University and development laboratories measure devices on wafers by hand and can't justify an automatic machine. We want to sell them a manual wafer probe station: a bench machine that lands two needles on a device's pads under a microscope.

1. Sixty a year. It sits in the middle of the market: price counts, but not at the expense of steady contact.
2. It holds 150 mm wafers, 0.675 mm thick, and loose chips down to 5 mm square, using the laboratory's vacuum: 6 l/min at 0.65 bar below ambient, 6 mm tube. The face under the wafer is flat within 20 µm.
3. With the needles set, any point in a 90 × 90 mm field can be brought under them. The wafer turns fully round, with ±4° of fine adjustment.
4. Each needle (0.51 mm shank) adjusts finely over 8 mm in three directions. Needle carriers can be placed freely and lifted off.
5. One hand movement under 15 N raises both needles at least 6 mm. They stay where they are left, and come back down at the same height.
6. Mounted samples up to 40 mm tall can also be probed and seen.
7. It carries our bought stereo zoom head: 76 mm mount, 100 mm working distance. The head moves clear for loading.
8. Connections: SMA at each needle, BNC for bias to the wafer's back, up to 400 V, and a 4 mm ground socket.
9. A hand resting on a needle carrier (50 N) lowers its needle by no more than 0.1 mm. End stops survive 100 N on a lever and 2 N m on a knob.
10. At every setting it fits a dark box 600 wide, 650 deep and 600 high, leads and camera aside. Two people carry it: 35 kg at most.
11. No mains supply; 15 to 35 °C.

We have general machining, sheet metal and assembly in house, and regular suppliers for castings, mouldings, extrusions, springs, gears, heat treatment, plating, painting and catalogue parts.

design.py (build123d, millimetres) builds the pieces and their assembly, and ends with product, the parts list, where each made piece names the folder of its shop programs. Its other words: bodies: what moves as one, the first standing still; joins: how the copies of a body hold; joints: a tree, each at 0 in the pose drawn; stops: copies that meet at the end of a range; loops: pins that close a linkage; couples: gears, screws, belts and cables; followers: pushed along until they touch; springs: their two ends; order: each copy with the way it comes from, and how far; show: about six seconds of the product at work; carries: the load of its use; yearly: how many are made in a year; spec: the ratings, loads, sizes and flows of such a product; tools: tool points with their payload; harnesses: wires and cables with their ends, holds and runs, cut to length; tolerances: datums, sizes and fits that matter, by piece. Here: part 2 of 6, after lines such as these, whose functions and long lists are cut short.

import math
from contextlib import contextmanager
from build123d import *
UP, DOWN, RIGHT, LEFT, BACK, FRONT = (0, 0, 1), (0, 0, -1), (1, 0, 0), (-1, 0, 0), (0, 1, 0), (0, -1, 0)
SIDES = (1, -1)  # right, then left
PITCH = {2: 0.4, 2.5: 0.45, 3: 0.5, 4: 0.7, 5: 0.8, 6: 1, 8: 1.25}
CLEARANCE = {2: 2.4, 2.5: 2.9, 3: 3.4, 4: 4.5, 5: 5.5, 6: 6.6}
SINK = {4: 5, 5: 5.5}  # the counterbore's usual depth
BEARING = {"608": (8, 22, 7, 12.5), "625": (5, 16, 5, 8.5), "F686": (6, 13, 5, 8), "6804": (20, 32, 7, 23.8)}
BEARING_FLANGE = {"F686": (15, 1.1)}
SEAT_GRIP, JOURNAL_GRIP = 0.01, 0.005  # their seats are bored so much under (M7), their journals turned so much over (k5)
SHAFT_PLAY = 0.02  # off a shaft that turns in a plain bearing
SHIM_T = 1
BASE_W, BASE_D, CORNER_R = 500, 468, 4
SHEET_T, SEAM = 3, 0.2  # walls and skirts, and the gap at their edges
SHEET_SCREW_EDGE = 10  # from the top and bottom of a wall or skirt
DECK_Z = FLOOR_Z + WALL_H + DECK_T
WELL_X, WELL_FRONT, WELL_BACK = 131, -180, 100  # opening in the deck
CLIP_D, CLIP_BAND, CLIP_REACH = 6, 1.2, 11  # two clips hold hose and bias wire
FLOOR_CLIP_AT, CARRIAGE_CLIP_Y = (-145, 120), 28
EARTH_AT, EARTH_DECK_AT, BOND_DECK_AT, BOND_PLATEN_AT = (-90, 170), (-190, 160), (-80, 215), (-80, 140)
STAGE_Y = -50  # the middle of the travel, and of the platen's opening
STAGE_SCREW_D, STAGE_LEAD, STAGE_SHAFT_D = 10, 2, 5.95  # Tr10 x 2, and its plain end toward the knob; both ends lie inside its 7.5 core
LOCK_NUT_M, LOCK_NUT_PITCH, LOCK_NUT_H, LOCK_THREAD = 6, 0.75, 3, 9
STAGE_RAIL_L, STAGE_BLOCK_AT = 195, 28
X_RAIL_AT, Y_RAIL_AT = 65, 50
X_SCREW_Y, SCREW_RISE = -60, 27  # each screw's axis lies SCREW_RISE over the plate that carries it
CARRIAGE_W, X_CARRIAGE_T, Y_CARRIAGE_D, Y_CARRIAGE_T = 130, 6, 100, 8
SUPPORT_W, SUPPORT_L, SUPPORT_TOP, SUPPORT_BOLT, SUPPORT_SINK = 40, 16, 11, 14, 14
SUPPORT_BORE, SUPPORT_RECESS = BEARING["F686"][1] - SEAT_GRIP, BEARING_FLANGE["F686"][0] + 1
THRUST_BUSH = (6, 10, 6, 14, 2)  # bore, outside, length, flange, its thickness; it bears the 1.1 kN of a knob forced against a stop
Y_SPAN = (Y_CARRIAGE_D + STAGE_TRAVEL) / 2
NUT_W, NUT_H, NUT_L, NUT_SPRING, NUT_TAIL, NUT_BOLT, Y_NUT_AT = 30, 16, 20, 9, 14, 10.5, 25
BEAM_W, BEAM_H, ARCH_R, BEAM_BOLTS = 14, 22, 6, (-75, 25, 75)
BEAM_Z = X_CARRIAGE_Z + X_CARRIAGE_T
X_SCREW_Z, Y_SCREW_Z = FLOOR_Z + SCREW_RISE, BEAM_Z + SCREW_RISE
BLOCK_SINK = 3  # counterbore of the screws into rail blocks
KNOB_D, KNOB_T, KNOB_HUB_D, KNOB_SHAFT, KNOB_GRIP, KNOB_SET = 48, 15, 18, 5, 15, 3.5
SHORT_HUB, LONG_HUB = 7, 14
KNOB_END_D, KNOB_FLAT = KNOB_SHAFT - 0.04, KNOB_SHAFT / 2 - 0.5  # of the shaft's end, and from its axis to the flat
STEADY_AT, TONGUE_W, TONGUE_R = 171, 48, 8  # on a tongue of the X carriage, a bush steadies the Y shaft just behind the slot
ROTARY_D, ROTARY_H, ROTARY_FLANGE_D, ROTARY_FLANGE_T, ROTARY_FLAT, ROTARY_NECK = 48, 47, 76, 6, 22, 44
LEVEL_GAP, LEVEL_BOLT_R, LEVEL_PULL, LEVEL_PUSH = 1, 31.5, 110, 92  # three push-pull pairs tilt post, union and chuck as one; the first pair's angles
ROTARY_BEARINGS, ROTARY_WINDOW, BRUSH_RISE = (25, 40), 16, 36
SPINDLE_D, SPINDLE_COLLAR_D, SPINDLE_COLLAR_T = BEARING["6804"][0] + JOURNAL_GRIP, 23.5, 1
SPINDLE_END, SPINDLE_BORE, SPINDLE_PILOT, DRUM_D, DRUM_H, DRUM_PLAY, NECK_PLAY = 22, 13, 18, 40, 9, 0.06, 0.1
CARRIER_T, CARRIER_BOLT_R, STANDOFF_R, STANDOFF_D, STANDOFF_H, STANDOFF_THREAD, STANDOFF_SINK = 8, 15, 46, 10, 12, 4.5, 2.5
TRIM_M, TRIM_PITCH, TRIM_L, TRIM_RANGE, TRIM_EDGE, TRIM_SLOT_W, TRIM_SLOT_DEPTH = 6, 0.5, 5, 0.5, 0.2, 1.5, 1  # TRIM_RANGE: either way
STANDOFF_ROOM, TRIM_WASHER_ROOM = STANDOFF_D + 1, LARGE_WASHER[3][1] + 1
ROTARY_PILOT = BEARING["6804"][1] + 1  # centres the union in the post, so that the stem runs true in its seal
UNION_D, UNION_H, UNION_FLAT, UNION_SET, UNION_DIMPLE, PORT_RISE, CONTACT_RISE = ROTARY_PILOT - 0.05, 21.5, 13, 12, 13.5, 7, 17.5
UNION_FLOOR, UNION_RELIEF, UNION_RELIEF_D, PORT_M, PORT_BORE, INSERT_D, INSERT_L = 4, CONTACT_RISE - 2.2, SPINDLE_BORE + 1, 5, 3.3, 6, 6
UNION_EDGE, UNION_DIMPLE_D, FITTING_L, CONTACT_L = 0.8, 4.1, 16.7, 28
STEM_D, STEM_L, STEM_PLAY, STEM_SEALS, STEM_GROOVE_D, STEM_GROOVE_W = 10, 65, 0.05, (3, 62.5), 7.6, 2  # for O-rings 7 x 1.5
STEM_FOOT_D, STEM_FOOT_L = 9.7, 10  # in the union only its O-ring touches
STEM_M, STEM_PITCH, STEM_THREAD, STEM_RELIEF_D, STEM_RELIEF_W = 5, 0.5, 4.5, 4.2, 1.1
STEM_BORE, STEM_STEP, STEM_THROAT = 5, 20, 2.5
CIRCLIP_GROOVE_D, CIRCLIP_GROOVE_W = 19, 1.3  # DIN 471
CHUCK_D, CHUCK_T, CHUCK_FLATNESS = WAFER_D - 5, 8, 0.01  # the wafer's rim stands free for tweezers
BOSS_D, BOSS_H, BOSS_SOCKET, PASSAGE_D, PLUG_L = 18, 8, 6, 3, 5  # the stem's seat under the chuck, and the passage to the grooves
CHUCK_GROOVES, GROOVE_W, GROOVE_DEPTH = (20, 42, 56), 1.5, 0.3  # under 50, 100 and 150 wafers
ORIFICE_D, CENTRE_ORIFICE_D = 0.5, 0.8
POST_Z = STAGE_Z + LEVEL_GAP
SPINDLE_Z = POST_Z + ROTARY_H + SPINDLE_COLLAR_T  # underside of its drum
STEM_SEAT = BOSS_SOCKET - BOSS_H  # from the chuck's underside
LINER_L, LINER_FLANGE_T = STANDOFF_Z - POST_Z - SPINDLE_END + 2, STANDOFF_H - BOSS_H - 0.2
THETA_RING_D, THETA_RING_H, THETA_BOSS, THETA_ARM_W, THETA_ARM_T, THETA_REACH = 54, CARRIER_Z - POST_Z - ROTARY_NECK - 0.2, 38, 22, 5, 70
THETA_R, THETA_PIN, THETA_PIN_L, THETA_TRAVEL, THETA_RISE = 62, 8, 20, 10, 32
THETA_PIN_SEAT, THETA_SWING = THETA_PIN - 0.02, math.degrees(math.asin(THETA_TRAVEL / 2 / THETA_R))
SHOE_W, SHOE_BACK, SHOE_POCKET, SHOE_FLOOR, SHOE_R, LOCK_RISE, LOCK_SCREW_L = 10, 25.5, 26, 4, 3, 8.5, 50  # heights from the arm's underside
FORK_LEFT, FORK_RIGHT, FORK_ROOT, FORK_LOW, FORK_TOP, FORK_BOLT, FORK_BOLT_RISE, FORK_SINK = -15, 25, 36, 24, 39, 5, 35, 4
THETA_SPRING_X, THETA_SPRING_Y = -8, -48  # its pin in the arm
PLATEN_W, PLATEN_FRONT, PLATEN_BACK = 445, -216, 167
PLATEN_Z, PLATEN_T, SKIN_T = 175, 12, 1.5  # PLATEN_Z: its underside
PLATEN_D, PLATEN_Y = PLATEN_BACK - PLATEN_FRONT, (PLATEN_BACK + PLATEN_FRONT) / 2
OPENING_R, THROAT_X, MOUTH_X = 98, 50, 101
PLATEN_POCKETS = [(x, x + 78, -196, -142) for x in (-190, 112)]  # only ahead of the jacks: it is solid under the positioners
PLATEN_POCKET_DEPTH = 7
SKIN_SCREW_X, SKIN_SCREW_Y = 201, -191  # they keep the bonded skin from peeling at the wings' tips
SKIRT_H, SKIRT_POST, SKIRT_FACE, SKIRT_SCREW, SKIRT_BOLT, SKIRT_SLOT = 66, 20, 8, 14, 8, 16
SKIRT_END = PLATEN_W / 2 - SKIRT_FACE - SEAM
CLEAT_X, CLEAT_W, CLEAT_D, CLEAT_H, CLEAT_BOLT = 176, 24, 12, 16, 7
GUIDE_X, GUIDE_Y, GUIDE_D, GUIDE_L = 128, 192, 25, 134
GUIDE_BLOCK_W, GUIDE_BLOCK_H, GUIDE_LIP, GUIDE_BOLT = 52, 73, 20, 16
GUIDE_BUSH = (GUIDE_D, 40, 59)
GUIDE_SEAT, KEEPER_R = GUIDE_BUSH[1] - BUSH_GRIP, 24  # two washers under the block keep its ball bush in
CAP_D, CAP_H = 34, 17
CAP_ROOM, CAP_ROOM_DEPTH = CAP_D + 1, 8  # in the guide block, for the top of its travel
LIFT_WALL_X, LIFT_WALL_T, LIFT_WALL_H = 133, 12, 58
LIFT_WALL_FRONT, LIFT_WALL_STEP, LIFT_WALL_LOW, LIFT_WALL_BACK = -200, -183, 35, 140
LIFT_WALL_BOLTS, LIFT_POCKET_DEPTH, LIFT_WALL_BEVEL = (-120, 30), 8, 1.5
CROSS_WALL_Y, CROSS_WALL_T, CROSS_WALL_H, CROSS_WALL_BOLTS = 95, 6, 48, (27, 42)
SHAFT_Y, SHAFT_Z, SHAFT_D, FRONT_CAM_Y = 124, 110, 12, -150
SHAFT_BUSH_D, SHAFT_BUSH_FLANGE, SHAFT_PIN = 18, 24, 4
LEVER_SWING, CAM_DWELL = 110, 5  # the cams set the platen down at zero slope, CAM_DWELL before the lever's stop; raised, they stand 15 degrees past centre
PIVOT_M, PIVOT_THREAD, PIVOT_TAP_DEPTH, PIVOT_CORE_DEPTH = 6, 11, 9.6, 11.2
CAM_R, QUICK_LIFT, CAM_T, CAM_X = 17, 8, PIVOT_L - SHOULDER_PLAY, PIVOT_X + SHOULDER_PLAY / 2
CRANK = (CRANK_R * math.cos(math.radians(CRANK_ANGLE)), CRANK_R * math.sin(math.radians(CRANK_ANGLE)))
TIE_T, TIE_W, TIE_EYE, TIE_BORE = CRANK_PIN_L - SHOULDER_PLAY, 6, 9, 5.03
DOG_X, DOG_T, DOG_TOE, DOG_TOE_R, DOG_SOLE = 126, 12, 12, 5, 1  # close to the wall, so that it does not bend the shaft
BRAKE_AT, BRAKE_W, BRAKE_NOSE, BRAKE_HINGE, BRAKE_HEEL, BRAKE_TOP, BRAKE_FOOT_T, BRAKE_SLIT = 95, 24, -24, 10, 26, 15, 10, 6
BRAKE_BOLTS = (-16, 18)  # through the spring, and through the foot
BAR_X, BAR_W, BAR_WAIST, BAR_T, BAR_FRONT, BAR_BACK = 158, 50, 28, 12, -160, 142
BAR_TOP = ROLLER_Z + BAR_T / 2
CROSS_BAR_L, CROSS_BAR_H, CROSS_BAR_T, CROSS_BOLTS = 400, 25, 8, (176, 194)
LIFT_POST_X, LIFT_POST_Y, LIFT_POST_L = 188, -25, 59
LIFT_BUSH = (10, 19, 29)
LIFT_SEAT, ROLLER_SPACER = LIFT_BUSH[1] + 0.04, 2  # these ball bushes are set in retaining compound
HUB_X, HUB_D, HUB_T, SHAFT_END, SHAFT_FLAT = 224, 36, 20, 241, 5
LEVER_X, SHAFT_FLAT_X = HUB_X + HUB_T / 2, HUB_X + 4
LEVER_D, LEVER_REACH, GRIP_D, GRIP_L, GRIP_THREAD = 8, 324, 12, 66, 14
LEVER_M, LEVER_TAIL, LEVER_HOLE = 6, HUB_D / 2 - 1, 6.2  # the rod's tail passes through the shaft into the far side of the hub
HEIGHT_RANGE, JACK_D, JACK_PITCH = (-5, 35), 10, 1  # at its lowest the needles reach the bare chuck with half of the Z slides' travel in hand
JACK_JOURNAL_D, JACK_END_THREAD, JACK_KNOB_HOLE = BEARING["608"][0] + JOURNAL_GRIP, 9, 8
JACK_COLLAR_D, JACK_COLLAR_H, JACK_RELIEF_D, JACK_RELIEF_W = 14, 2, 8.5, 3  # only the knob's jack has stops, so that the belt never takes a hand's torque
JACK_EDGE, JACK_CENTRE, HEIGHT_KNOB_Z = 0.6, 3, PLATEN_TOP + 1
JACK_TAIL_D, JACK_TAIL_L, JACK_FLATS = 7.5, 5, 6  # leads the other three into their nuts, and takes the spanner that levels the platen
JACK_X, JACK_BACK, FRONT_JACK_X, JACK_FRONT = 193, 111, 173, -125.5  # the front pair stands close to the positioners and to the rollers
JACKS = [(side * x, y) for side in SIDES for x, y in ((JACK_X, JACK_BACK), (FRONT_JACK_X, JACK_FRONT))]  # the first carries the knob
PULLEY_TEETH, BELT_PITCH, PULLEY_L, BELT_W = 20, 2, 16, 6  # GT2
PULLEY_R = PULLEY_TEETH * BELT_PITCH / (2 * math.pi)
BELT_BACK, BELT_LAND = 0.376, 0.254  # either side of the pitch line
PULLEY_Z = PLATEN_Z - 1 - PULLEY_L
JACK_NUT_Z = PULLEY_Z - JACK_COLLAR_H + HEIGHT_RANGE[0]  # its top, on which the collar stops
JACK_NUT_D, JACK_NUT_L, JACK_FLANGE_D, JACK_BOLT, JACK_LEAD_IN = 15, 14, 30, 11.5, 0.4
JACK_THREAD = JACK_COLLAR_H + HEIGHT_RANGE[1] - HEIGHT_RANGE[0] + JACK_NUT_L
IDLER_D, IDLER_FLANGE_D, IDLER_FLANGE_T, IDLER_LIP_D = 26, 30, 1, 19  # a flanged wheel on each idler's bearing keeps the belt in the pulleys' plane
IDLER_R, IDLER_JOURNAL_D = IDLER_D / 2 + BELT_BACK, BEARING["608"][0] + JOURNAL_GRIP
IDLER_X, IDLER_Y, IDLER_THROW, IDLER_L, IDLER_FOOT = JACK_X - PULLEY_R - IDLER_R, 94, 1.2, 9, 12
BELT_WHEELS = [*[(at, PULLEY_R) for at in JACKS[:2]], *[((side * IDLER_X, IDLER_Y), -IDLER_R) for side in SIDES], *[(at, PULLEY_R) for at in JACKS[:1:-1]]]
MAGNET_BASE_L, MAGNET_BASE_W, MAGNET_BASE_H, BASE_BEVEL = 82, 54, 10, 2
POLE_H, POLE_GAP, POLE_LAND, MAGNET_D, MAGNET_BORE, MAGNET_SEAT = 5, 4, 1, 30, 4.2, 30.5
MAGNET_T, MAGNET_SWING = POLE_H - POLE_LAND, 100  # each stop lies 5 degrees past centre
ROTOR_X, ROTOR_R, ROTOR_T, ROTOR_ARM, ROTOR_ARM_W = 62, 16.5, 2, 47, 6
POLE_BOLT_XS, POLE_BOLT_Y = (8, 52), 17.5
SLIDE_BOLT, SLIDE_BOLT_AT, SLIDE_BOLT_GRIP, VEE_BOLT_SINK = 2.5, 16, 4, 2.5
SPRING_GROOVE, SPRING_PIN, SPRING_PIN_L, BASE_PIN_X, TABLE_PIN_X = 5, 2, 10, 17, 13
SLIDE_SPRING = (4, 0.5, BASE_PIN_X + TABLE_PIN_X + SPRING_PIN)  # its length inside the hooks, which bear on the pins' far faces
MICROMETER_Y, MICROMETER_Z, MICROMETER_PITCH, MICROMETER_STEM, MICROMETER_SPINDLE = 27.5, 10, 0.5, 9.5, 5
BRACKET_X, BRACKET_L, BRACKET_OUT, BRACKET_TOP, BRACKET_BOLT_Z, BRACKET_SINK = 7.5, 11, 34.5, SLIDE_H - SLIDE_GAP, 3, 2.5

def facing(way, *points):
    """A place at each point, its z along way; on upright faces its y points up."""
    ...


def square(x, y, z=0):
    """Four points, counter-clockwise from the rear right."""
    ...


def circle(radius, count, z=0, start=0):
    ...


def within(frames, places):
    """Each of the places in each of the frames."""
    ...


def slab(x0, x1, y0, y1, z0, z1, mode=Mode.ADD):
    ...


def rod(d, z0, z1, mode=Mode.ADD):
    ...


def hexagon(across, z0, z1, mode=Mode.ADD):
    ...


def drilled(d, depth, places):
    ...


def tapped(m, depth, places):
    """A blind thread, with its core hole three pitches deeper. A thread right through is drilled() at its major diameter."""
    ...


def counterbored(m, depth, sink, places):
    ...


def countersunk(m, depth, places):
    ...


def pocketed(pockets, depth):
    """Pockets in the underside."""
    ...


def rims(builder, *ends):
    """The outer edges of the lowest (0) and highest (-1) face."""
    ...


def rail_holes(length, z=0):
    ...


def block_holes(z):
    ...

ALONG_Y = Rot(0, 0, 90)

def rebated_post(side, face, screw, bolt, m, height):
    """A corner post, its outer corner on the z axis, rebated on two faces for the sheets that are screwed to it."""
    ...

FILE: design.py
# ---------------------------------------------------------------- XY stage


def make_x_carriage():
    t, half = X_CARRIAGE_T, Y_SPAN + SUPPORT_L
    with BuildPart() as plate:
        with BuildSketch() as outline:
            RectangleRounded(CARRIAGE_W, 2 * half, CORNER_R)
            RectangleRounded(TONGUE_W, STEADY_AT + SUPPORT_L / 2, CORNER_R, align=(Align.CENTER, Align.MAX))
            fillet(outline.vertices().sort_by_distance((0, -half, 0))[:2], TONGUE_R)
        extrude(amount=t)
        counterbored(3, t, BLOCK_SINK, within(facing(UP, *square(STAGE_BLOCK_AT, X_RAIL_AT)), block_holes(t)))
        countersunk(4, t, facing(DOWN, *[(side * Y_RAIL_AT, y, 0) for side in SIDES for y in BEAM_BOLTS]))
        countersunk(4, t, facing(DOWN, *[(0, X_SCREW_Y - STAGE_Y + side * NUT_BOLT, 0) for side in SIDES]))
        drilled(4, t, facing(UP, *square(SUPPORT_BOLT, Y_SPAN + SUPPORT_L / 2, t)))
        drilled(4, t, [Pos(side * SUPPORT_BOLT, -STEADY_AT, t) for side in SIDES])
    return plate.part


def make_rail_beam():
    with BuildPart() as beam:
        slab(-STAGE_RAIL_L / 2, STAGE_RAIL_L / 2, -BEAM_W / 2, BEAM_W / 2, 0, BEAM_H)
        with BuildSketch(Plane.XZ):  # arch over the X screw
            with Locations((X_SCREW_Y - STAGE_Y, 0)):
                SlotCenterToCenter(2 * (X_SCREW_Z - BEAM_Z), 2 * ARCH_R, rotation=90)
        extrude(amount=BEAM_W / 2, both=True, mode=Mode.SUBTRACT)
        tapped(3, 8, rail_holes(STAGE_RAIL_L, BEAM_H))
        tapped(4, 8, facing(DOWN, *[(x, 0, 0) for x in BEAM_BOLTS]))
    return beam.part


def y_blocks(z):
    return [Pos(point) * ALONG_Y for point in square(Y_RAIL_AT, STAGE_BLOCK_AT, z)]


CARRIAGE_CLIP = Plane((-CARRIAGE_W / 2, CARRIAGE_CLIP_Y, Y_CARRIAGE_T / 2 + CLIP_REACH), DOWN, LEFT).location


def make_y_carriage():
    t = Y_CARRIAGE_T
    with BuildPart() as plate:
        with BuildSketch():
            RectangleRounded(CARRIAGE_W, Y_CARRIAGE_D, CORNER_R)
        extrude(amount=t)
        counterbored(3, t, BLOCK_SINK, within(y_blocks(0), block_holes(t)))
        countersunk(4, t, facing(UP, *[(side * NUT_BOLT, -Y_NUT_AT, t) for side in SIDES]))
        drilled(4, t, level_screws(LEVEL_PULL, t))
        tapped(4, 8, [CARRIAGE_CLIP * Pos(CLIP_REACH, 0)])
    return plate.part


def support_bolts(y):
    return facing(BACK, *[(side * SUPPORT_BOLT, y, 0) for side in SIDES])


def support_block(bore, recess, depth, *faces):
    """Bored right through, with a recess for a bearing's flange in each of the faces."""
    half = SUPPORT_L / 2
    with BuildPart() as block:
        slab(-SUPPORT_W / 2, SUPPORT_W / 2, -SCREW_RISE, SUPPORT_TOP, -half, half)
        rod(bore, -half, half, Mode.SUBTRACT)
        for face in faces:
            drilled(recess, depth, facing(face, Vector(face) * half))
        counterbored(4, SCREW_RISE + SUPPORT_TOP, SUPPORT_SINK, support_bolts(SUPPORT_TOP))
    return block.part


def make_bearing_block():
    return support_block(SUPPORT_BORE, SUPPORT_RECESS, BEARING_FLANGE["F686"][1], UP)


def make_locating_block():
    _, outside, _, flange, lip = THRUST_BUSH
    return support_block(outside, flange + 1, lip, UP, DOWN)


def knob_end(start, hub):
    """The end of a shaft that takes a knob whose hub begins at z = hub, with the flat for its set screw."""
    radius, edge = KNOB_END_D / 2, 0.4
    rod(2 * radius, start, hub + KNOB_GRIP - edge)
    with Locations((0, 0, hub + KNOB_GRIP - edge / 2)):
        Cone(radius, radius - edge, edge)
    slab(KNOB_FLAT, KNOB_SHAFT, -KNOB_SHAFT, KNOB_SHAFT, hub + 1, hub + KNOB_GRIP, Mode.SUBTRACT)


def make_lead_screw(span, hub, neck):
    """A rolled Tr10 x 2 screw with machined ends: located at -span, supported at +span, knob at hub."""
    end = span + SUPPORT_L
    with BuildPart() as screw:
        rod(STAGE_SCREW_D, SHIM_T - span, span - 0.5)
        rod(BEARING["F686"][0] + JOURNAL_GRIP, 0, end)
        rod(THRUST_BUSH[0] - SHAFT_PLAY, -end, 0)
        rod(LOCK_NUT_M, -end - LOCK_THREAD, -end)
        rod(STAGE_SHAFT_D, end, hub - neck)
        chamfer(rims(screw, 0, -1), 0.5)
        knob_end(end, hub)
    return screw.part


def make_lead_nut():
    with BuildPart() as nut:
        Box(NUT_W, NUT_H, NUT_L)
        rod(13, -NUT_L / 2 - NUT_SPRING, 0)  # spring and counter nut, which take up the play
        rod(15, -NUT_L / 2 - NUT_TAIL, -NUT_L / 2 - NUT_SPRING)
        rod(STAGE_SCREW_D, -NUT_L / 2 - NUT_TAIL, NUT_L / 2, Mode.SUBTRACT)
        drilled(4, NUT_H, facing(BACK, *[(side * NUT_BOLT, NUT_H / 2, 0) for side in SIDES]))
    return nut.part


def knob(hub):
    with BuildPart() as part:  # the rim is finely knurled
        rod(KNOB_D, hub, hub + KNOB_T)
        chamfer(rims(part, 0, -1), 1)
        rod(KNOB_HUB_D, 0, hub)
        rod(KNOB_SHAFT, 0, KNOB_GRIP + 2, Mode.SUBTRACT)
        drilled(3, KNOB_HUB_D / 2, facing(RIGHT, (KNOB_HUB_D / 2, 0, KNOB_SET)))
    return part.part


def make_short_knob():
    return knob(SHORT_HUB)


def make_long_knob():
    return knob(LONG_HUB)


# ---------------------------------------------------------------- rotary post and chuck


def level_screws(angle, z):
    return facing(UP, *circle(LEVEL_BOLT_R, 3, z, angle))


def fork_bolts(y):
    return facing(FRONT, *[(side * FORK_BOLT, y, FORK_BOLT_RISE) for side in SIDES])


def carrier_bolts(z):
    return facing(UP, *circle(CARRIER_BOLT_R, 3, z, 90))


def standoffs(z):
    return facing(DOWN, *circle(STANDOFF_R, 3, z))


def make_rotary_post():
    _, outside, width, _ = BEARING["6804"]
    with BuildPart() as post:
        rod(ROTARY_FLANGE_D, 0, ROTARY_FLANGE_T)
        rod(ROTARY_D, 0, ROTARY_NECK)
        rod(DRUM_D - NECK_PLAY, 0, ROTARY_H)  # the theta arm rides on this neck
        rod(outside - 3, 0, ROTARY_H, Mode.SUBTRACT)
        rod(ROTARY_PILOT, 0, ROTARY_BEARINGS[0], Mode.SUBTRACT)
        for z in ROTARY_BEARINGS:
            rod(outside - SEAT_GRIP, z, z + width, Mode.SUBTRACT)
        slab(-ROTARY_FLANGE_D / 2, 0, -ROTARY_WINDOW / 2, ROTARY_WINDOW / 2, 0, UNION_H + 1, Mode.SUBTRACT)  # window for fitting and contact
        slab(-ROTARY_D / 2, ROTARY_D / 2, -ROTARY_D / 2, -ROTARY_FLAT, FORK_LOW, ROTARY_H, Mode.SUBTRACT)  # seat of the theta fork
        drilled(3, ROTARY_FLAT / 2, fork_bolts(-ROTARY_FLAT))
        drilled(4, ROTARY_D / 2, facing(LEFT, (-ROTARY_D / 2, 0, BRUSH_RISE)) + facing(RIGHT, (ROTARY_D / 2, 0, UNION_SET)))
        drilled(CLEARANCE[4], ROTARY_FLANGE_T, level_screws(LEVEL_PULL, ROTARY_FLANGE_T))
        drilled(4, ROTARY_FLANGE_T, level_screws(LEVEL_PUSH, ROTARY_FLANGE_T))
    return post.part


def make_spindle():
    foot = POST_Z - SPINDLE_Z
    groove = foot + ROTARY_BEARINGS[0]
    with BuildPart() as spindle:
        rod(SPINDLE_D, foot + SPINDLE_END, groove - CIRCLIP_GROOVE_W)
        chamfer(rims(spindle, 0), 0.4)
        rod(CIRCLIP_GROOVE_D, groove - CIRCLIP_GROOVE_W, groove)
        rod(SPINDLE_D, groove, -SPINDLE_COLLAR_T)
        rod(SPINDLE_COLLAR_D, -SPINDLE_COLLAR_T, 0)  # bears on the inner ring alone
        rod(DRUM_D - DRUM_PLAY, 0, DRUM_H)
        rod(SPINDLE_PILOT - DRUM_PLAY, DRUM_H, DRUM_H + CARRIER_T)  # centres the carrier
        rod(SPINDLE_BORE, foot, DRUM_H + CARRIER_T, Mode.SUBTRACT)
        drilled(4, DRUM_H, carrier_bolts(DRUM_H))
    return spindle.part


def make_chuck_carrier():
    """The earthed screen under the chuck, and the wheel by which it is turned."""
    with BuildPart() as plate:
        rod(CHUCK_D, 0, CARRIER_T)
        chamfer(rims(plate, 0, -1), 0.5)
        rod(SPINDLE_PILOT, 0, CARRIER_T, Mode.SUBTRACT)
        counterbored(4, CARRIER_T, SINK[4], carrier_bolts(CARRIER_T))
        drilled(TRIM_M, CARRIER_T, standoffs(0))
        drilled(TRIM_WASHER_ROOM, STANDOFF_SINK, standoffs(0))
        drilled(STANDOFF_ROOM, TRIM_RANGE, standoffs(CARRIER_T - TRIM_RANGE))
    return plate.part


def make_levelling_sleeve():
    with BuildPart() as sleeve:  # z from the face that its standoff stands on
        rod(TRIM_M, -TRIM_L, 0)
        chamfer(rims(sleeve, -1), TRIM_EDGE)
        rod(CLEARANCE[3], -TRIM_L, 0, Mode.SUBTRACT)
        slab(-TRIM_M, TRIM_M, -TRIM_SLOT_W / 2, TRIM_SLOT_W / 2, -TRIM_L, TRIM_SLOT_DEPTH - TRIM_L, Mode.SUBTRACT)  # for a screwdriver
    return sleeve.part


def make_standoff():
    with BuildPart() as standoff:
        rod(STANDOFF_D, 0, STANDOFF_H)
        chamfer(rims(standoff, 0, -1), 0.4)
        drilled(3, STANDOFF_THREAD, facing(DOWN, (0, 0, 0)) + facing(UP, (0, 0, STANDOFF_H)))
    return standoff.part


PASSAGE = facing(BACK, (0, CHUCK_D / 2, CHUCK_T / 2))


def make_chuck():
    """It stands free on three points, so that nothing bends its lapped face."""
    with BuildPart() as chuck:
        rod(CHUCK_D, 0, CHUCK_T)
        chamfer(rims(chuck, 0, -1), 0.5)
        rod(BOSS_D, -BOSS_H, 0)
        with BuildSketch(Plane.XY.offset(CHUCK_T)):
            for radius in CHUCK_GROOVES[::-1]:
                Circle(radius + GROOVE_W / 2)
                Circle(radius - GROOVE_W / 2, mode=Mode.SUBTRACT)
        extrude(amount=-GROOVE_DEPTH, mode=Mode.SUBTRACT)
        rod(STEM_D, -BOSS_H, STEM_SEAT, Mode.SUBTRACT)
        chamfer(chuck.edges().group_by(Axis.Z)[0], 0.5)
        rod(STEM_M, STEM_SEAT, STEM_SEAT + STEM_THREAD + 0.5, Mode.SUBTRACT)
        rod(STEM_M - STEM_PITCH, STEM_SEAT, STEM_SEAT + STEM_THREAD + 2, Mode.SUBTRACT)
        drilled(PASSAGE_D, (CHUCK_D + PASSAGE_D) / 2, PASSAGE)
        tapped(4, PLUG_L + 2, PASSAGE)
        # Fine orifices feed the grooves, so that a chip on the centre hole holds while they lie open
        drilled(ORIFICE_D, CHUCK_T / 2, [Pos(0, radius, CHUCK_T) for radius in CHUCK_GROOVES])
        drilled(CENTRE_ORIFICE_D, CHUCK_T / 2, [Pos(0, 0, CHUCK_T)])
        tapped(3, 5, standoffs(0))
    return chuck.part


def make_chuck_stem():
    """Carries vacuum and bias from the still union to the turning chuck."""
    with BuildPart() as stem:
        rod(STEM_FOOT_D, -STEM_L, 0)
        with Locations((0, 0, STEM_FOOT_L - STEM_L - 0.5)):
            Cone(STEM_FOOT_D / 2, (STEM_D - STEM_PLAY) / 2, 1)
        rod(STEM_D - STEM_PLAY, STEM_FOOT_L - STEM_L, 0)
        rod(STEM_RELIEF_D, 0, STEM_RELIEF_W)
        rod(STEM_M, STEM_RELIEF_W, STEM_THREAD)
        chamfer(rims(stem, 0, -1), 0.5)
        with Locations(*[(0, 0, -z) for z in STEM_SEALS]):
            Cylinder(STEM_D / 2, STEM_GROOVE_W, mode=Mode.SUBTRACT)
            Cylinder(STEM_GROOVE_D / 2, STEM_GROOVE_W)
        rod(STEM_BORE, -STEM_L, -STEM_STEP, Mode.SUBTRACT)
        rod(STEM_THROAT, -STEM_STEP, STEM_THREAD, Mode.SUBTRACT)
    return stem.part


def make_stem_liner():
    """Insulates the stem all through the spindle, and centres it."""
    with BuildPart() as liner:
        rod(SPINDLE_BORE, -LINER_L, 0)
        chamfer(rims(liner, 0), 0.5)
        rod(BOSS_D, 0, LINER_FLANGE_T)
        rod(STEM_D, -LINER_L, LINER_FLANGE_T, Mode.SUBTRACT)
    return liner.part


def shoe_outline(width, back):
    with BuildSketch() as outline:
        RectangleRounded(width, back, SHOE_R, align=(Align.CENTER, Align.MAX))
    return outline.sketch


def make_theta_arm():
    pocket = Pos(0, 0, SHOE_FLOOR) * shoe_outline(SHOE_W, SHOE_POCKET)
    with BuildPart() as arm:
        with BuildSketch() as outline:
            Circle(THETA_RING_D / 2)
            Rectangle(THETA_ARM_W, THETA_REACH, align=(Align.CENTER, Align.MAX))
            fillet(outline.vertices().filter_by_position(Axis.Y, -THETA_REACH, -1), 6)
            Circle(DRUM_D / 2, mode=Mode.SUBTRACT)
        extrude(amount=THETA_RING_H)
        slab(-THETA_ARM_W, THETA_ARM_W, -THETA_REACH, -THETA_BOSS, THETA_ARM_T, THETA_RING_H, Mode.SUBTRACT)
        extrude(pocket, THETA_RING_H, mode=Mode.SUBTRACT)  # keeps the shoe from turning with its screw
        drilled(5, THETA_BOSS - SHOE_BACK, facing(FRONT, (0, -THETA_BOSS, LOCK_RISE)))
        drilled(THETA_PIN_SEAT, THETA_ARM_T, [Pos(0, -THETA_R, THETA_ARM_T)])
        drilled(SPRING_PIN, THETA_ARM_T, [Pos(THETA_SPRING_X, THETA_SPRING_Y, THETA_ARM_T)])
    return arm.part


def make_lock_shoe():
    outline = shoe_outline(SHOE_W - 0.08, SHOE_BACK)
    with BuildPart() as shoe:
        extrude(outline, THETA_RING_H - SHOE_FLOOR - 0.3)
        rod(DRUM_D - DRUM_PLAY, 0, THETA_RING_H, Mode.SUBTRACT)
    return shoe.part


FORK_GAP, FORK_PIN_X = THETA_PIN + THETA_TRAVEL, THETA_SPRING_X + SLIDE_SPRING[2] - SPRING_PIN


def make_theta_fork():
    """Holds the theta micrometer in its right prong; the arm's pin stops on both prongs."""
    with BuildPart() as fork:
        slab(FORK_LEFT, FORK_RIGHT, -THETA_REACH, -ROTARY_FLAT, FORK_LOW, FORK_TOP)
        with BuildSketch():
            with Locations((0, -THETA_REACH)):
                SlotOverall(2 * (THETA_REACH - FORK_ROOT), FORK_GAP, rotation=90)
        extrude(amount=FORK_TOP, mode=Mode.SUBTRACT)
        counterbored(3, THETA_REACH, THETA_REACH - FORK_ROOT + FORK_SINK, fork_bolts(-THETA_REACH))
        drilled(MICROMETER_STEM, FORK_RIGHT, facing(RIGHT, (FORK_RIGHT, -THETA_R, THETA_RISE)))
        drilled(3, THETA_REACH - THETA_R, facing(FRONT, (FORK_RIGHT - BRACKET_L / 2, -THETA_REACH, THETA_RISE)))
        drilled(SPRING_PIN, FORK_TOP - FORK_LOW, [Pos(FORK_PIN_X, THETA_SPRING_Y, FORK_TOP)])
    return fork.part


UNION_PORT = facing(BACK, (0, UNION_FLAT, PORT_RISE))


def make_rotary_union():
    with BuildPart() as union:
        rod(UNION_D, 0, UNION_H)
        chamfer(rims(union, -1), UNION_EDGE)
        rod(STEM_D, UNION_FLOOR, UNION_H, Mode.SUBTRACT)
        rod(UNION_RELIEF_D, UNION_RELIEF, UNION_H, Mode.SUBTRACT)  # takes the liner's end, and lets the O-ring pass the contact's hole
        with Locations((0, 0, UNION_RELIEF - 0.5)):
            Cone(STEM_D / 2, STEM_D / 2 + 0.5, 1, mode=Mode.SUBTRACT)
        slab(-UNION_D / 2, UNION_D / 2, UNION_FLAT, UNION_D, 0, UNION_H, Mode.SUBTRACT)
        drilled(INSERT_D, INSERT_L + 0.5, UNION_PORT)  # a brass insert takes the fitting
        drilled(PORT_BORE, UNION_FLAT, UNION_PORT)
        drilled(4, UNION_FLAT, facing(BACK, (0, UNION_FLAT, CONTACT_RISE)))
        drilled(UNION_DIMPLE_D, UNION_D / 2 - UNION_DIMPLE, facing(FRONT, (0, -UNION_D / 2, UNION_SET)))  # for the tip of the post's set screw
    return union.part


def make_bias_contact():
    with BuildPart() as contact:  # sprung tip at z = 0, threaded barrel, solder cup
        rod(2, 0, 2)
        rod(4, 1.5, 21)
        hexagon(4, 21, 24)
        rod(2, 24, CONTACT_L)
    return contact.part


# ---------------------------------------------------------------- quick lift


def lift_wall(side):
    """x runs to the rear, y up from the deck; side is the way along z that its outer face looks."""
    rise, half = SHAFT_Z - DECK_Z, LIFT_WALL_T / 2
    with BuildPart() as wall:
        slab(LIFT_WALL_FRONT, LIFT_WALL_BACK, 0, LIFT_WALL_H, -half, half)
        slab(LIFT_WALL_FRONT, LIFT_WALL_STEP, LIFT_WALL_LOW, LIFT_WALL_H, -half, half, Mode.SUBTRACT)
        fillet(wall.edges().filter_by(Axis.Z).sort_by_distance((LIFT_WALL_STEP, LIFT_WALL_LOW, 0))[0], 4.5)
        chamfer(wall.edges().filter_by(Axis.X).sort_by_distance((0, LIFT_WALL_H, -side * half))[0], LIFT_WALL_BEVEL)
        with BuildSketch(Plane.XY.offset(side * half)):  # lightening pocket
            with Locations(((FRONT_CAM_Y + SHAFT_Y) / 2, 36)):
                RectangleRounded(SHAFT_Y - FRONT_CAM_Y - 30, 30, 6)
        extrude(amount=-side * LIFT_POCKET_DEPTH, mode=Mode.SUBTRACT)
        drilled(SHAFT_BUSH_D, LIFT_WALL_T, [Pos(SHAFT_Y, rise, half)])
        pivot = facing((0, 0, side), (FRONT_CAM_Y, rise, side * half))  # of the front cam
        drilled(PIVOT_M, PIVOT_TAP_DEPTH, pivot)
        drilled(PIVOT_M - PITCH[PIVOT_M], PIVOT_CORE_DEPTH, pivot)
        drilled(CLEARANCE[3], LIFT_WALL_T, [Pos(CROSS_WALL_Y, y, half) for y in CROSS_WALL_BOLTS])
        tapped(6, 12, facing(FRONT, *[(x, 0, 0) for x in LIFT_WALL_BOLTS]))
        tapped(5, 12, facing(FRONT, (WELL_BACK, 0, 0)))
    return wall.part


def make_right_lift_wall():
    return lift_wall(1)


def make_left_lift_wall():
    return lift_wall(-1)


def cross_wall_bolts(x):
    return [place for side in SIDES for place in facing((side, 0, 0), *[(side * x, y, 0) for y in CROSS_WALL_BOLTS])]


def make_cross_wall():
    """Closes the chuck's room at the rear and ties the lift walls together; y runs up from the deck."""
    with BuildPart() as wall:
        slab(-LIFT_WALL_X, LIFT_WALL_X, 0, CROSS_WALL_H, -CROSS_WALL_T / 2, CROSS_WALL_T / 2)
        tapped(3, 7, cross_wall_bolts(LIFT_WALL_X))
    return wall.part


CAM_PIN = Rot(0, 0, -45) * Rot(-90, 0, 0)  # across the shaft, clear of the cams' running arc
DOG_PIN = Rot(0, 0, 45) * Rot(-90, 0, 0)  # between the dog's toes


def make_lever_shaft():
    with BuildPart() as shaft:
        rod(SHAFT_D - SHAFT_PLAY, -CAM_X - CAM_T, SHAFT_END)
        chamfer(rims(shaft, 0, -1), 0.6)
        slab(-SHAFT_D, -SHAFT_FLAT, -SHAFT_D, SHAFT_D, SHAFT_FLAT_X, SHAFT_END, Mode.SUBTRACT)  # seat for the lever rod's shoulder
        drilled(LEVER_HOLE, 2 * SHAFT_D, facing(LEFT, (-SHAFT_D, 0, LEVER_X)))
        drilled(SHAFT_PIN, 2 * SHAFT_D, [Pos(0, 0, side * (CAM_X + CAM_T / 2)) * CAM_PIN * Pos(0, 0, SHAFT_D) for side in SIDES])
        drilled(SHAFT_PIN, 2 * SHAFT_D, [Pos(0, 0, DOG_X) * DOG_PIN * Pos(0, 0, SHAFT_D)])
        drilled(3, SHAFT_END - LEVER_X, [Pos(0, 0, SHAFT_END)])
    return shaft.part


def make_cam():
    """A tangent cam: at contact height the roller rests on its base circle, wherever the lever's stop lies."""
    with BuildPart() as cam:
        with BuildSketch():
            with Locations(Rot(0, 0, CAM_DWELL) * Pos(-QUICK_LIFT / 2, 0)):
                SlotCenterToCenter(QUICK_LIFT, 2 * CAM_R)
        extrude(amount=CAM_T / 2, both=True)
        Hole(SHAFT_D / 2)
        drilled(4, CAM_T, [Pos(*CRANK, CAM_T / 2)])
        drilled(SHAFT_PIN, 4 * CAM_R, [CAM_PIN * Pos(0, 0, 2 * CAM_R)])
    return cam.part


def brake_bolts(*heights):
    return facing(BACK, *[(x, y, 0) for x, y in zip(BRAKE_BOLTS, heights)])


BRAKE_FOOT = DECK_Z + BRAKE_FOOT_T - SHAFT_Z


def make_lever_brake():
    """x runs to the rear, y up; its upper jaw bends on the web behind the shaft."""
    deck = DECK_Z - SHAFT_Z
    with BuildPart() as brake:
        with BuildSketch():
            Polygon((BRAKE_NOSE, deck), (BRAKE_HEEL, deck), (BRAKE_HEEL, BRAKE_FOOT), (BRAKE_HINGE, BRAKE_FOOT), (BRAKE_HINGE, BRAKE_TOP), (BRAKE_NOSE, BRAKE_TOP), align=None)
            Circle(SHAFT_D / 2, mode=Mode.SUBTRACT)
            Rectangle(-BRAKE_NOSE, BRAKE_SLIT, align=(Align.MAX, Align.CENTER), mode=Mode.SUBTRACT)
        extrude(amount=BRAKE_W / 2, both=True)
        drilled(CLEARANCE[5], BRAKE_TOP - deck, brake_bolts(BRAKE_TOP, BRAKE_FOOT))
    return brake.part


def make_stop_dog():
    """Its two toes land flat on the deck, one at each end of the lever's swing."""
    deck = DECK_Z - SHAFT_Z
    down = Vector(-DOG_TOE, deck + DOG_TOE_R - DOG_SOLE)
    up = Vector(DOG_TOE, down.Y).rotate(Axis.Z, LEVER_SWING)
    with BuildPart() as dog:
        with BuildSketch() as outline:
            Circle(SHAFT_D)
            for toe in (down, up):
                with Locations(toe / 2):
                    SlotCenterToCenter(toe.length, 2 * DOG_TOE_R, rotation=math.degrees(math.atan2(toe.Y, toe.X)))
            fillet([v for v in outline.vertices() if abs(Vector(v).length - SHAFT_D) < 0.01 and abs(v.Y) > 0.01], 3.5)
            with Locations(*[Rot(0, 0, swing) * Pos(0, deck) for swing in (0, LEVER_SWING)]):
                Rectangle(4 * DOG_TOE, DOG_TOE_R, align=(Align.CENTER, Align.MAX), mode=Mode.SUBTRACT)
        extrude(amount=DOG_T / 2, both=True)
        Hole(SHAFT_D / 2)
        drilled(SHAFT_PIN, 4 * CAM_R, [DOG_PIN * Pos(0, 0, 2 * CAM_R)])
    return dog.part


def make_tie_rod():
    length = SHAFT_Y - FRONT_CAM_Y
    with BuildPart() as tie:
        with BuildSketch() as outline:
            Rectangle(length, TIE_W)
            with GridLocations(length, 1, 2, 1):
                Circle(TIE_EYE / 2)
            fillet([v for v in outline.vertices() if abs(v.Y) > 1], 4)
            with GridLocations(length, 1, 2, 1):
                Circle(TIE_BORE / 2, mode=Mode.SUBTRACT)
        extrude(amount=TIE_T / 2, both=True)
    return tie.part


def make_lift_bar():
    """About the line of its rear jack; turned over, it serves the left side."""
    inner, post = BAR_X - JACK_X, LIFT_POST_X - JACK_X
    lengths = [(inner, post + BAR_WAIST / 2 - inner, BAR_FRONT, JACK_FRONT + 18), (post - BAR_WAIST / 2, BAR_WAIST, BAR_FRONT, BAR_BACK), (inner, BAR_W, JACK_BACK - 18, BAR_BACK)]
    with BuildPart() as bar:
        with BuildSketch() as outline:
            for x, width, y0, y1 in lengths:
                with Locations((x, y0)):
                    Rectangle(width, y1 - y0, align=Align.MIN)
            fillet(outline.vertices().filter_by_position(Axis.Y, BAR_FRONT, JACK_BACK), 2.9)
        extrude(amount=BAR_T / 2, both=True)
        drilled(LIFT_SEAT, BAR_T, [Pos(post, LIFT_POST_Y, BAR_T / 2)])
        for x, y in JACKS[:2]:
            drilled(JACK_NUT_D + 0.5, BAR_T, [Pos(x - JACK_X, y, BAR_T / 2)])
            drilled(3, BAR_T, [Pos(x - JACK_X, y + side * JACK_BOLT, BAR_T / 2) for side in SIDES])
        tapped(5, 11, facing(LEFT, (inner, SHAFT_Y, 0), (inner, FRONT_CAM_Y, 0)))
        tapped(4, 10, facing(BACK, *[(x - JACK_X, BAR_BACK, 0) for x in CROSS_BOLTS]))
    return bar.part


def make_cross_bar():
    """On edge, it keeps the lift bars from rolling under the jacks."""
    with BuildPart() as bar:
        slab(-CROSS_BAR_L / 2, CROSS_BAR_L / 2, -BAR_T / 2, CROSS_BAR_H - BAR_T / 2, 0, CROSS_BAR_T)
        drilled(CLEARANCE[4], CROSS_BAR_T, [Pos(side * x, 0, CROSS_BAR_T) for side in SIDES for x in CROSS_BOLTS])
    return bar.part


def make_lift_post():
    with BuildPart() as post:
        rod(LIFT_BUSH[0], 0, LIFT_POST_L)
        chamfer(rims(post, -1), 1)
        tapped(6, 12, facing(DOWN, (0, 0, 0)))
    return post.part


def make_lever_hub():
    with BuildPart() as hub:
        rod(HUB_D, 0, HUB_T)
        chamfer(rims(hub, 0, -1), 1)
        rod(SHAFT_D, 0, SHAFT_END - HUB_X, Mode.SUBTRACT)
        countersunk(3, HUB_T, [Pos(0, 0, HUB_T)])
        drilled(LEVER_D, HUB_D / 2, facing(LEFT, (-HUB_D / 2, 0, HUB_T / 2)))
        drilled(LEVER_M, HUB_D / 2, facing(RIGHT, (HUB_D / 2, 0, HUB_T / 2)))
    return hub.part


def make_lever_rod():
    with BuildPart() as lever:  # z from the shaft's axis; plain where it leaves the hub, threaded at both ends
        rod(LEVER_D - SHAFT_PLAY, SHAFT_FLAT, LEVER_REACH)
        rod(LEVER_M, -LEVER_TAIL, LEVER_REACH + GRIP_THREAD)
        chamfer(rims(lever, 0, -1), 0.8)
    return lever.part


def make_lever_grip():
    with BuildPart() as grip:
        rod(GRIP_D, 0, GRIP_L)
        chamfer(rims(grip, 0, -1), 1)
        tapped(LEVER_M, GRIP_THREAD + 2, facing(DOWN, (0, 0, 0)))
    return grip.part


# ---------------------------------------------------------------- platen and fine height

PLATEN_CORNERS = [Pos(x, y + PLATEN_Y) * Rot(0, 0, 90 * k) for k, (x, y, _) in enumerate(square(PLATEN_W / 2, PLATEN_D / 2))]
CLEAT_Y = PLATEN_FRONT + SHEET_T + CLEAT_D / 2


def platen_outline():
    throat = STAGE_Y - math.sqrt(OPENING_R**2 - THROAT_X**2)
    with BuildSketch() as outline:
        with Locations((0, PLATEN_Y)):
            RectangleRounded(PLATEN_W, PLATEN_D, CORNER_R)
        with Locations((0, STAGE_Y)):
            Circle(OPENING_R, mode=Mode.SUBTRACT)
        Polygon((-MOUTH_X, PLATEN_FRONT), (MOUTH_X, PLATEN_FRONT), (THROAT_X, throat), (0, STAGE_Y), (-THROAT_X, throat), align=None, mode=Mode.SUBTRACT)
        with Locations(JACKS[0]):
            Circle(JACK_KNOB_HOLE / 2, mode=Mode.SUBTRACT)
    return outline.sketch

def platen_bolts(z):
    """Down into the four skirt posts, then the two cleats."""
    cleats = [(side * CLEAT_X + way * CLEAT_BOLT, CLEAT_Y, z) for side in SIDES for way in SIDES]
    return within(PLATEN_CORNERS, [Pos(-SKIRT_BOLT, -SKIRT_BOLT, z)]) + facing(UP, *cleats)


def skin_screws(z):
    return [Pos(side * SKIN_SCREW_X, SKIN_SCREW_Y, z) for side in SIDES]


def guide_bolts(z):
    return facing(DOWN, *[(side * GUIDE_BOLT, PLATEN_BACK - GUIDE_Y - GUIDE_LIP / 2 - 2, z) for side in SIDES])


def bush_keepers(z):
    return facing(DOWN, *circle(KEEPER_R, 2, z, 45))


def make_platen():
    _, outside, width, _ = BEARING["608"]
    outline = platen_outline()
    with BuildPart() as platen:
        extrude(outline, PLATEN_T)
        pocketed(PLATEN_POCKETS, PLATEN_POCKET_DEPTH)
        seats = facing(DOWN, *[(x, y, 0) for x, y in JACKS])
        drilled(outside - SEAT_GRIP, width, seats)
        drilled(outside - 4, width + 1, seats)
        counterbored(4, PLATEN_T, SINK[4], platen_bolts(PLATEN_T))
        tapped(3, 8, facing(DOWN, *[(side * IDLER_X, IDLER_Y + IDLER_THROW, 0) for side in SIDES]))
        tapped(4, 8, facing(DOWN, (*BOND_PLATEN_AT, 0)) + skin_screws(PLATEN_T))
        drilled(5, PLATEN_T, within([Pos(side * GUIDE_X, GUIDE_Y) for side in SIDES], guide_bolts(0)))
    return platen.part


def make_platen_skin():
    outline = platen_outline()
    with BuildPart() as skin:
        extrude(outline, SKIN_T)
        drilled(CLEARANCE[4], SKIN_T, skin_screws(SKIN_T))
    return skin.part


def make_guide_block():
    """About its post, z from the platen's underside; its lip is screwed up against the platen."""
    half, edge, top = GUIDE_BLOCK_W / 2, PLATEN_BACK - GUIDE_Y, PLATEN_T + SKIN_T
    with BuildPart() as block:
        slab(-half, half, edge, half, top - GUIDE_BLOCK_H, top)
        slab(-half, half, edge - GUIDE_LIP, edge, -PLATEN_T, 0)
        rod(GUIDE_D + 1, top - GUIDE_BLOCK_H, top, Mode.SUBTRACT)
        drilled(GUIDE_SEAT, GUIDE_BUSH[2], facing(DOWN, (0, 0, top - GUIDE_BLOCK_H)))
        drilled(CAP_ROOM, CAP_ROOM_DEPTH, [Pos(0, 0, top)])
        tapped(4, 9, bush_keepers(top - GUIDE_BLOCK_H))
        counterbored(5, PLATEN_T, SINK[5], guide_bolts(-PLATEN_T))
    return block.part


def make_guide_post():
    with BuildPart() as post:
        rod(GUIDE_D, 0, GUIDE_L)
        chamfer(rims(post, -1), 1)
        tapped(6, 12, facing(DOWN, (0, 0, 0)))
        tapped(5, 10, [Pos(0, 0, GUIDE_L)])
    return post.part


def make_post_cap():
    with BuildPart() as cap:
        rod(CAP_D, 0, CAP_H)
        chamfer(rims(cap, 0, -1), 1)
        counterbored(5, CAP_H, SINK[5], [Pos(0, 0, CAP_H)])
    return cap.part


def make_skirt_post():
    return rebated_post(SKIRT_POST, SKIRT_FACE, SKIRT_SCREW, SKIRT_BOLT, 4, SKIRT_H)


def make_skirt_cleat():
    with BuildPart() as cleat:
        Box(CLEAT_W, CLEAT_D, CLEAT_H, align=(Align.CENTER, Align.CENTER, Align.MAX))
        tapped(4, 11, [Pos(side * CLEAT_BOLT, 0) for side in SIDES])
        tapped(3, 6, facing(FRONT, (0, -CLEAT_D / 2, -SHEET_SCREW_EDGE)))
    return cleat.part


def skirt_screws(x):
    return [Pos(x, way * (SKIRT_H / 2 - SHEET_SCREW_EDGE)) for way in SIDES]


def front_skirt_screws(side):
    """From the skirt's outer end."""
    return skirt_screws(side * (PLATEN_W / 2 - SKIRT_SCREW - SKIRT_END)) + skirt_screws(side * (CLEAT_X - SKIRT_END))[:1]


def side_skirt_screws():
    return [place for side in SIDES for place in skirt_screws(side * (PLATEN_D / 2 - SKIRT_SCREW))]


def skirt_sheet(x0, x1, screws):
    """A skirt, its outer face on z = 0."""
    slab(x0, x1, -SKIRT_H / 2, SKIRT_H / 2 - SEAM, -SHEET_T, 0)
    countersunk(3, SHEET_T, screws)


def make_right_front_skirt():
    with BuildPart() as skirt:
        skirt_sheet(MOUTH_X - SKIRT_END, 0, front_skirt_screws(1))
    return skirt.part


def make_left_front_skirt():
    right = make_right_front_skirt()
    with BuildPart() as skirt:
        mirror(right, Plane.YZ)
    return skirt.part


def make_rear_skirt():
    with BuildPart() as skirt:
        skirt_sheet(GUIDE_X + GUIDE_BLOCK_W / 2 + 1 - SKIRT_END, 0, front_skirt_screws(1)[:2])
    return skirt.part


def make_left_skirt():
    half = PLATEN_D / 2 - SKIRT_FACE - SEAM
    with BuildPart() as skirt:
        skirt_sheet(-half, half, side_skirt_screws())
    return skirt.part


def make_right_skirt():
    plain = make_left_skirt()
    with BuildPart() as skirt:
        add(plain)
        with BuildSketch():  # slot for the lever shaft
            with Locations((SHAFT_Y - PLATEN_Y, -SKIRT_H / 2)):
                SlotOverall(2 * SKIRT_SLOT, SHAFT_D + 2, rotation=90)
        extrude(amount=-SHEET_T, mode=Mode.SUBTRACT)
    return skirt.part


JACK_JOURNAL = PULLEY_L + 1 + BEARING["608"][2]


def jack_shank():
    """Thread and journal; z from the shoulder under the pulley."""
    with BuildPart() as shank:
        rod(JACK_D, -JACK_THREAD, 0)
        rod(JACK_JOURNAL_D, 0, JACK_JOURNAL)
        chamfer(rims(shank, 0, -1), JACK_EDGE)
    return shank.part


def make_jack_screw():
    shank, end = jack_shank(), -JACK_THREAD - JACK_TAIL_L
    with BuildPart() as screw:
        add(shank)
        with BuildSketch(Plane.XY.offset(end)):
            Circle(JACK_TAIL_D / 2)
            Rectangle(JACK_D, JACK_FLATS, mode=Mode.INTERSECT)
        extrude(amount=JACK_TAIL_L)
        with Locations((0, 0, end)):  # centre hole of 60 degrees
            Cone(JACK_CENTRE / 2, 0, JACK_CENTRE * math.sqrt(3) / 2, align=(Align.CENTER, Align.CENTER, Align.MIN), mode=Mode.SUBTRACT)
    return screw.part


def make_knob_jack_screw():
    shank = jack_shank()
    with BuildPart() as screw:
        add(shank)
        rod(JACK_COLLAR_D, -JACK_COLLAR_H, 0)  # the lower stop
        rod(JACK_D, -JACK_COLLAR_H - JACK_RELIEF_W, -JACK_COLLAR_H, Mode.SUBTRACT)
        rod(JACK_RELIEF_D, -JACK_COLLAR_H - JACK_RELIEF_W, -JACK_COLLAR_H)
        tapped(4, JACK_END_THREAD, facing(DOWN, (0, 0, -JACK_THREAD)))  # for the washer that is the upper stop
        knob_end(JACK_JOURNAL, HEIGHT_KNOB_Z - PULLEY_Z)
    return screw.part


def make_jack_nut():
    flange = JACK_NUT_Z - BAR_TOP
    with BuildPart() as nut:
        rod(JACK_FLANGE_D, -flange, 0)
        rod(JACK_NUT_D, -JACK_NUT_L, 0)
        rod(JACK_D, -JACK_NUT_L, 0, Mode.SUBTRACT)
        chamfer(nut.faces().sort_by(Axis.Z)[-1].inner_wires()[0].edges(), JACK_LEAD_IN)
        drilled(CLEARANCE[3], flange, [Pos(0, side * JACK_BOLT) for side in SIDES])
    return nut.part


PULLEY_SETS = facing(RIGHT, (8, 0, 3.5)) + facing(BACK, (0, 8, 3.5))


def make_pulley():
    with BuildPart() as pulley:
        rod(16, 0, 8)
        with BuildSketch(Plane.XY.offset(8)):
            Circle(PULLEY_R - BELT_LAND)
            with PolarLocations(PULLEY_R - BELT_LAND - 0.15, PULLEY_TEETH):
                Circle(0.6, mode=Mode.SUBTRACT)
        extrude(amount=BELT_W + 1)
        rod(16, PULLEY_L - 1, PULLEY_L)
        rod(JACK_JOURNAL_D + 0.02, 0, PULLEY_L, Mode.SUBTRACT)
        drilled(3, 8, PULLEY_SETS)
    return pulley.part


def belt_loop(out):
    """What the belt encloses, out from its pitch line: a U round the four pulleys and the two idlers."""
    wheels, strands = [(Vector(at), radius + out) for at, radius in BELT_WHEELS], []
    for (start, start_r), (end, end_r) in zip(wheels, wheels[1:] + wheels[:1]):
        outward = (end - start).normalized().rotate(Axis.Z, math.degrees(math.acos((start_r - end_r) / (end - start).length)))
        strands.append((start + outward * start_r, end + outward * end_r))
    with BuildSketch() as loop:
        with BuildLine():
            for (start, end), (onward, _) in zip(strands, strands[1:] + strands[:1]):
                Line(start, end)
                TangentArc(end, onward, tangent=end - start)
        make_face()
    return loop.sketch


def make_belt():
    back, land = belt_loop(BELT_BACK), belt_loop(-BELT_LAND)
    with BuildPart() as belt:
        extrude(back, BELT_W)
        extrude(land, BELT_W, mode=Mode.SUBTRACT)
    return belt.part


def make_idler_post():
    """Pushed against the belt, it swings about its off-centre screw, which then locks it."""
    width = BEARING["608"][2]
    with BuildPart() as post:
        rod(IDLER_JOURNAL_D, 0, width)
        chamfer(rims(post, 0), 0.3)
        rod(IDLER_FOOT, width, IDLER_L)
        drilled(CLEARANCE[3], IDLER_L, [Pos(0, IDLER_THROW, IDLER_L)])
    return post.part


def make_idler_wheel():
    """z from its bearing's underside; it hangs on the outer ring by its lip."""
    _, outside, width, _ = BEARING["608"]
    with BuildPart() as wheel:
        rod(IDLER_D, 0, width)
        for z in (-IDLER_FLANGE_T, width):
            rod(IDLER_FLANGE_D, z, z + IDLER_FLANGE_T)
        rod(outside - SEAT_GRIP, -IDLER_FLANGE_T, width, Mode.SUBTRACT)
        rod(IDLER_LIP_D, width, width + IDLER_FLANGE_T, Mode.SUBTRACT)
    return wheel.part


# ---------------------------------------------------------------- positioners


def pole_bolts(side, z):
    return facing(DOWN, *[(x, side * POLE_BOLT_Y, z) for x in POLE_BOLT_XS])


def slide_bolts(z, slide=Pos()):
    """The square of holes that every slide has in its base and its table."""
    return within([slide], facing(UP, *square(SLIDE_BOLT_AT, SLIDE_BOLT_AT, z)))


def rotor_room():
    """The room for the lever, whose two flanks stop it."""
    half, reach = math.radians(MAGNET_SWING / 2), MAGNET_BASE_L - ROTOR_X + 2 * ROTOR_ARM_W
    with BuildSketch(Plane.XY.offset(POLE_H)) as room:
        with Locations((ROTOR_X, 0)):
            Circle(ROTOR_R + 0.5)
        with Locations((ROTOR_X - ROTOR_ARM_W / 2 / math.sin(half), 0)):
            Polygon((0, 0), (reach, -reach * math.tan(half)), (reach, reach * math.tan(half)), align=None)
        fillet(room.vertices().group_by(Axis.X)[-1], 6)
    return room.sketch
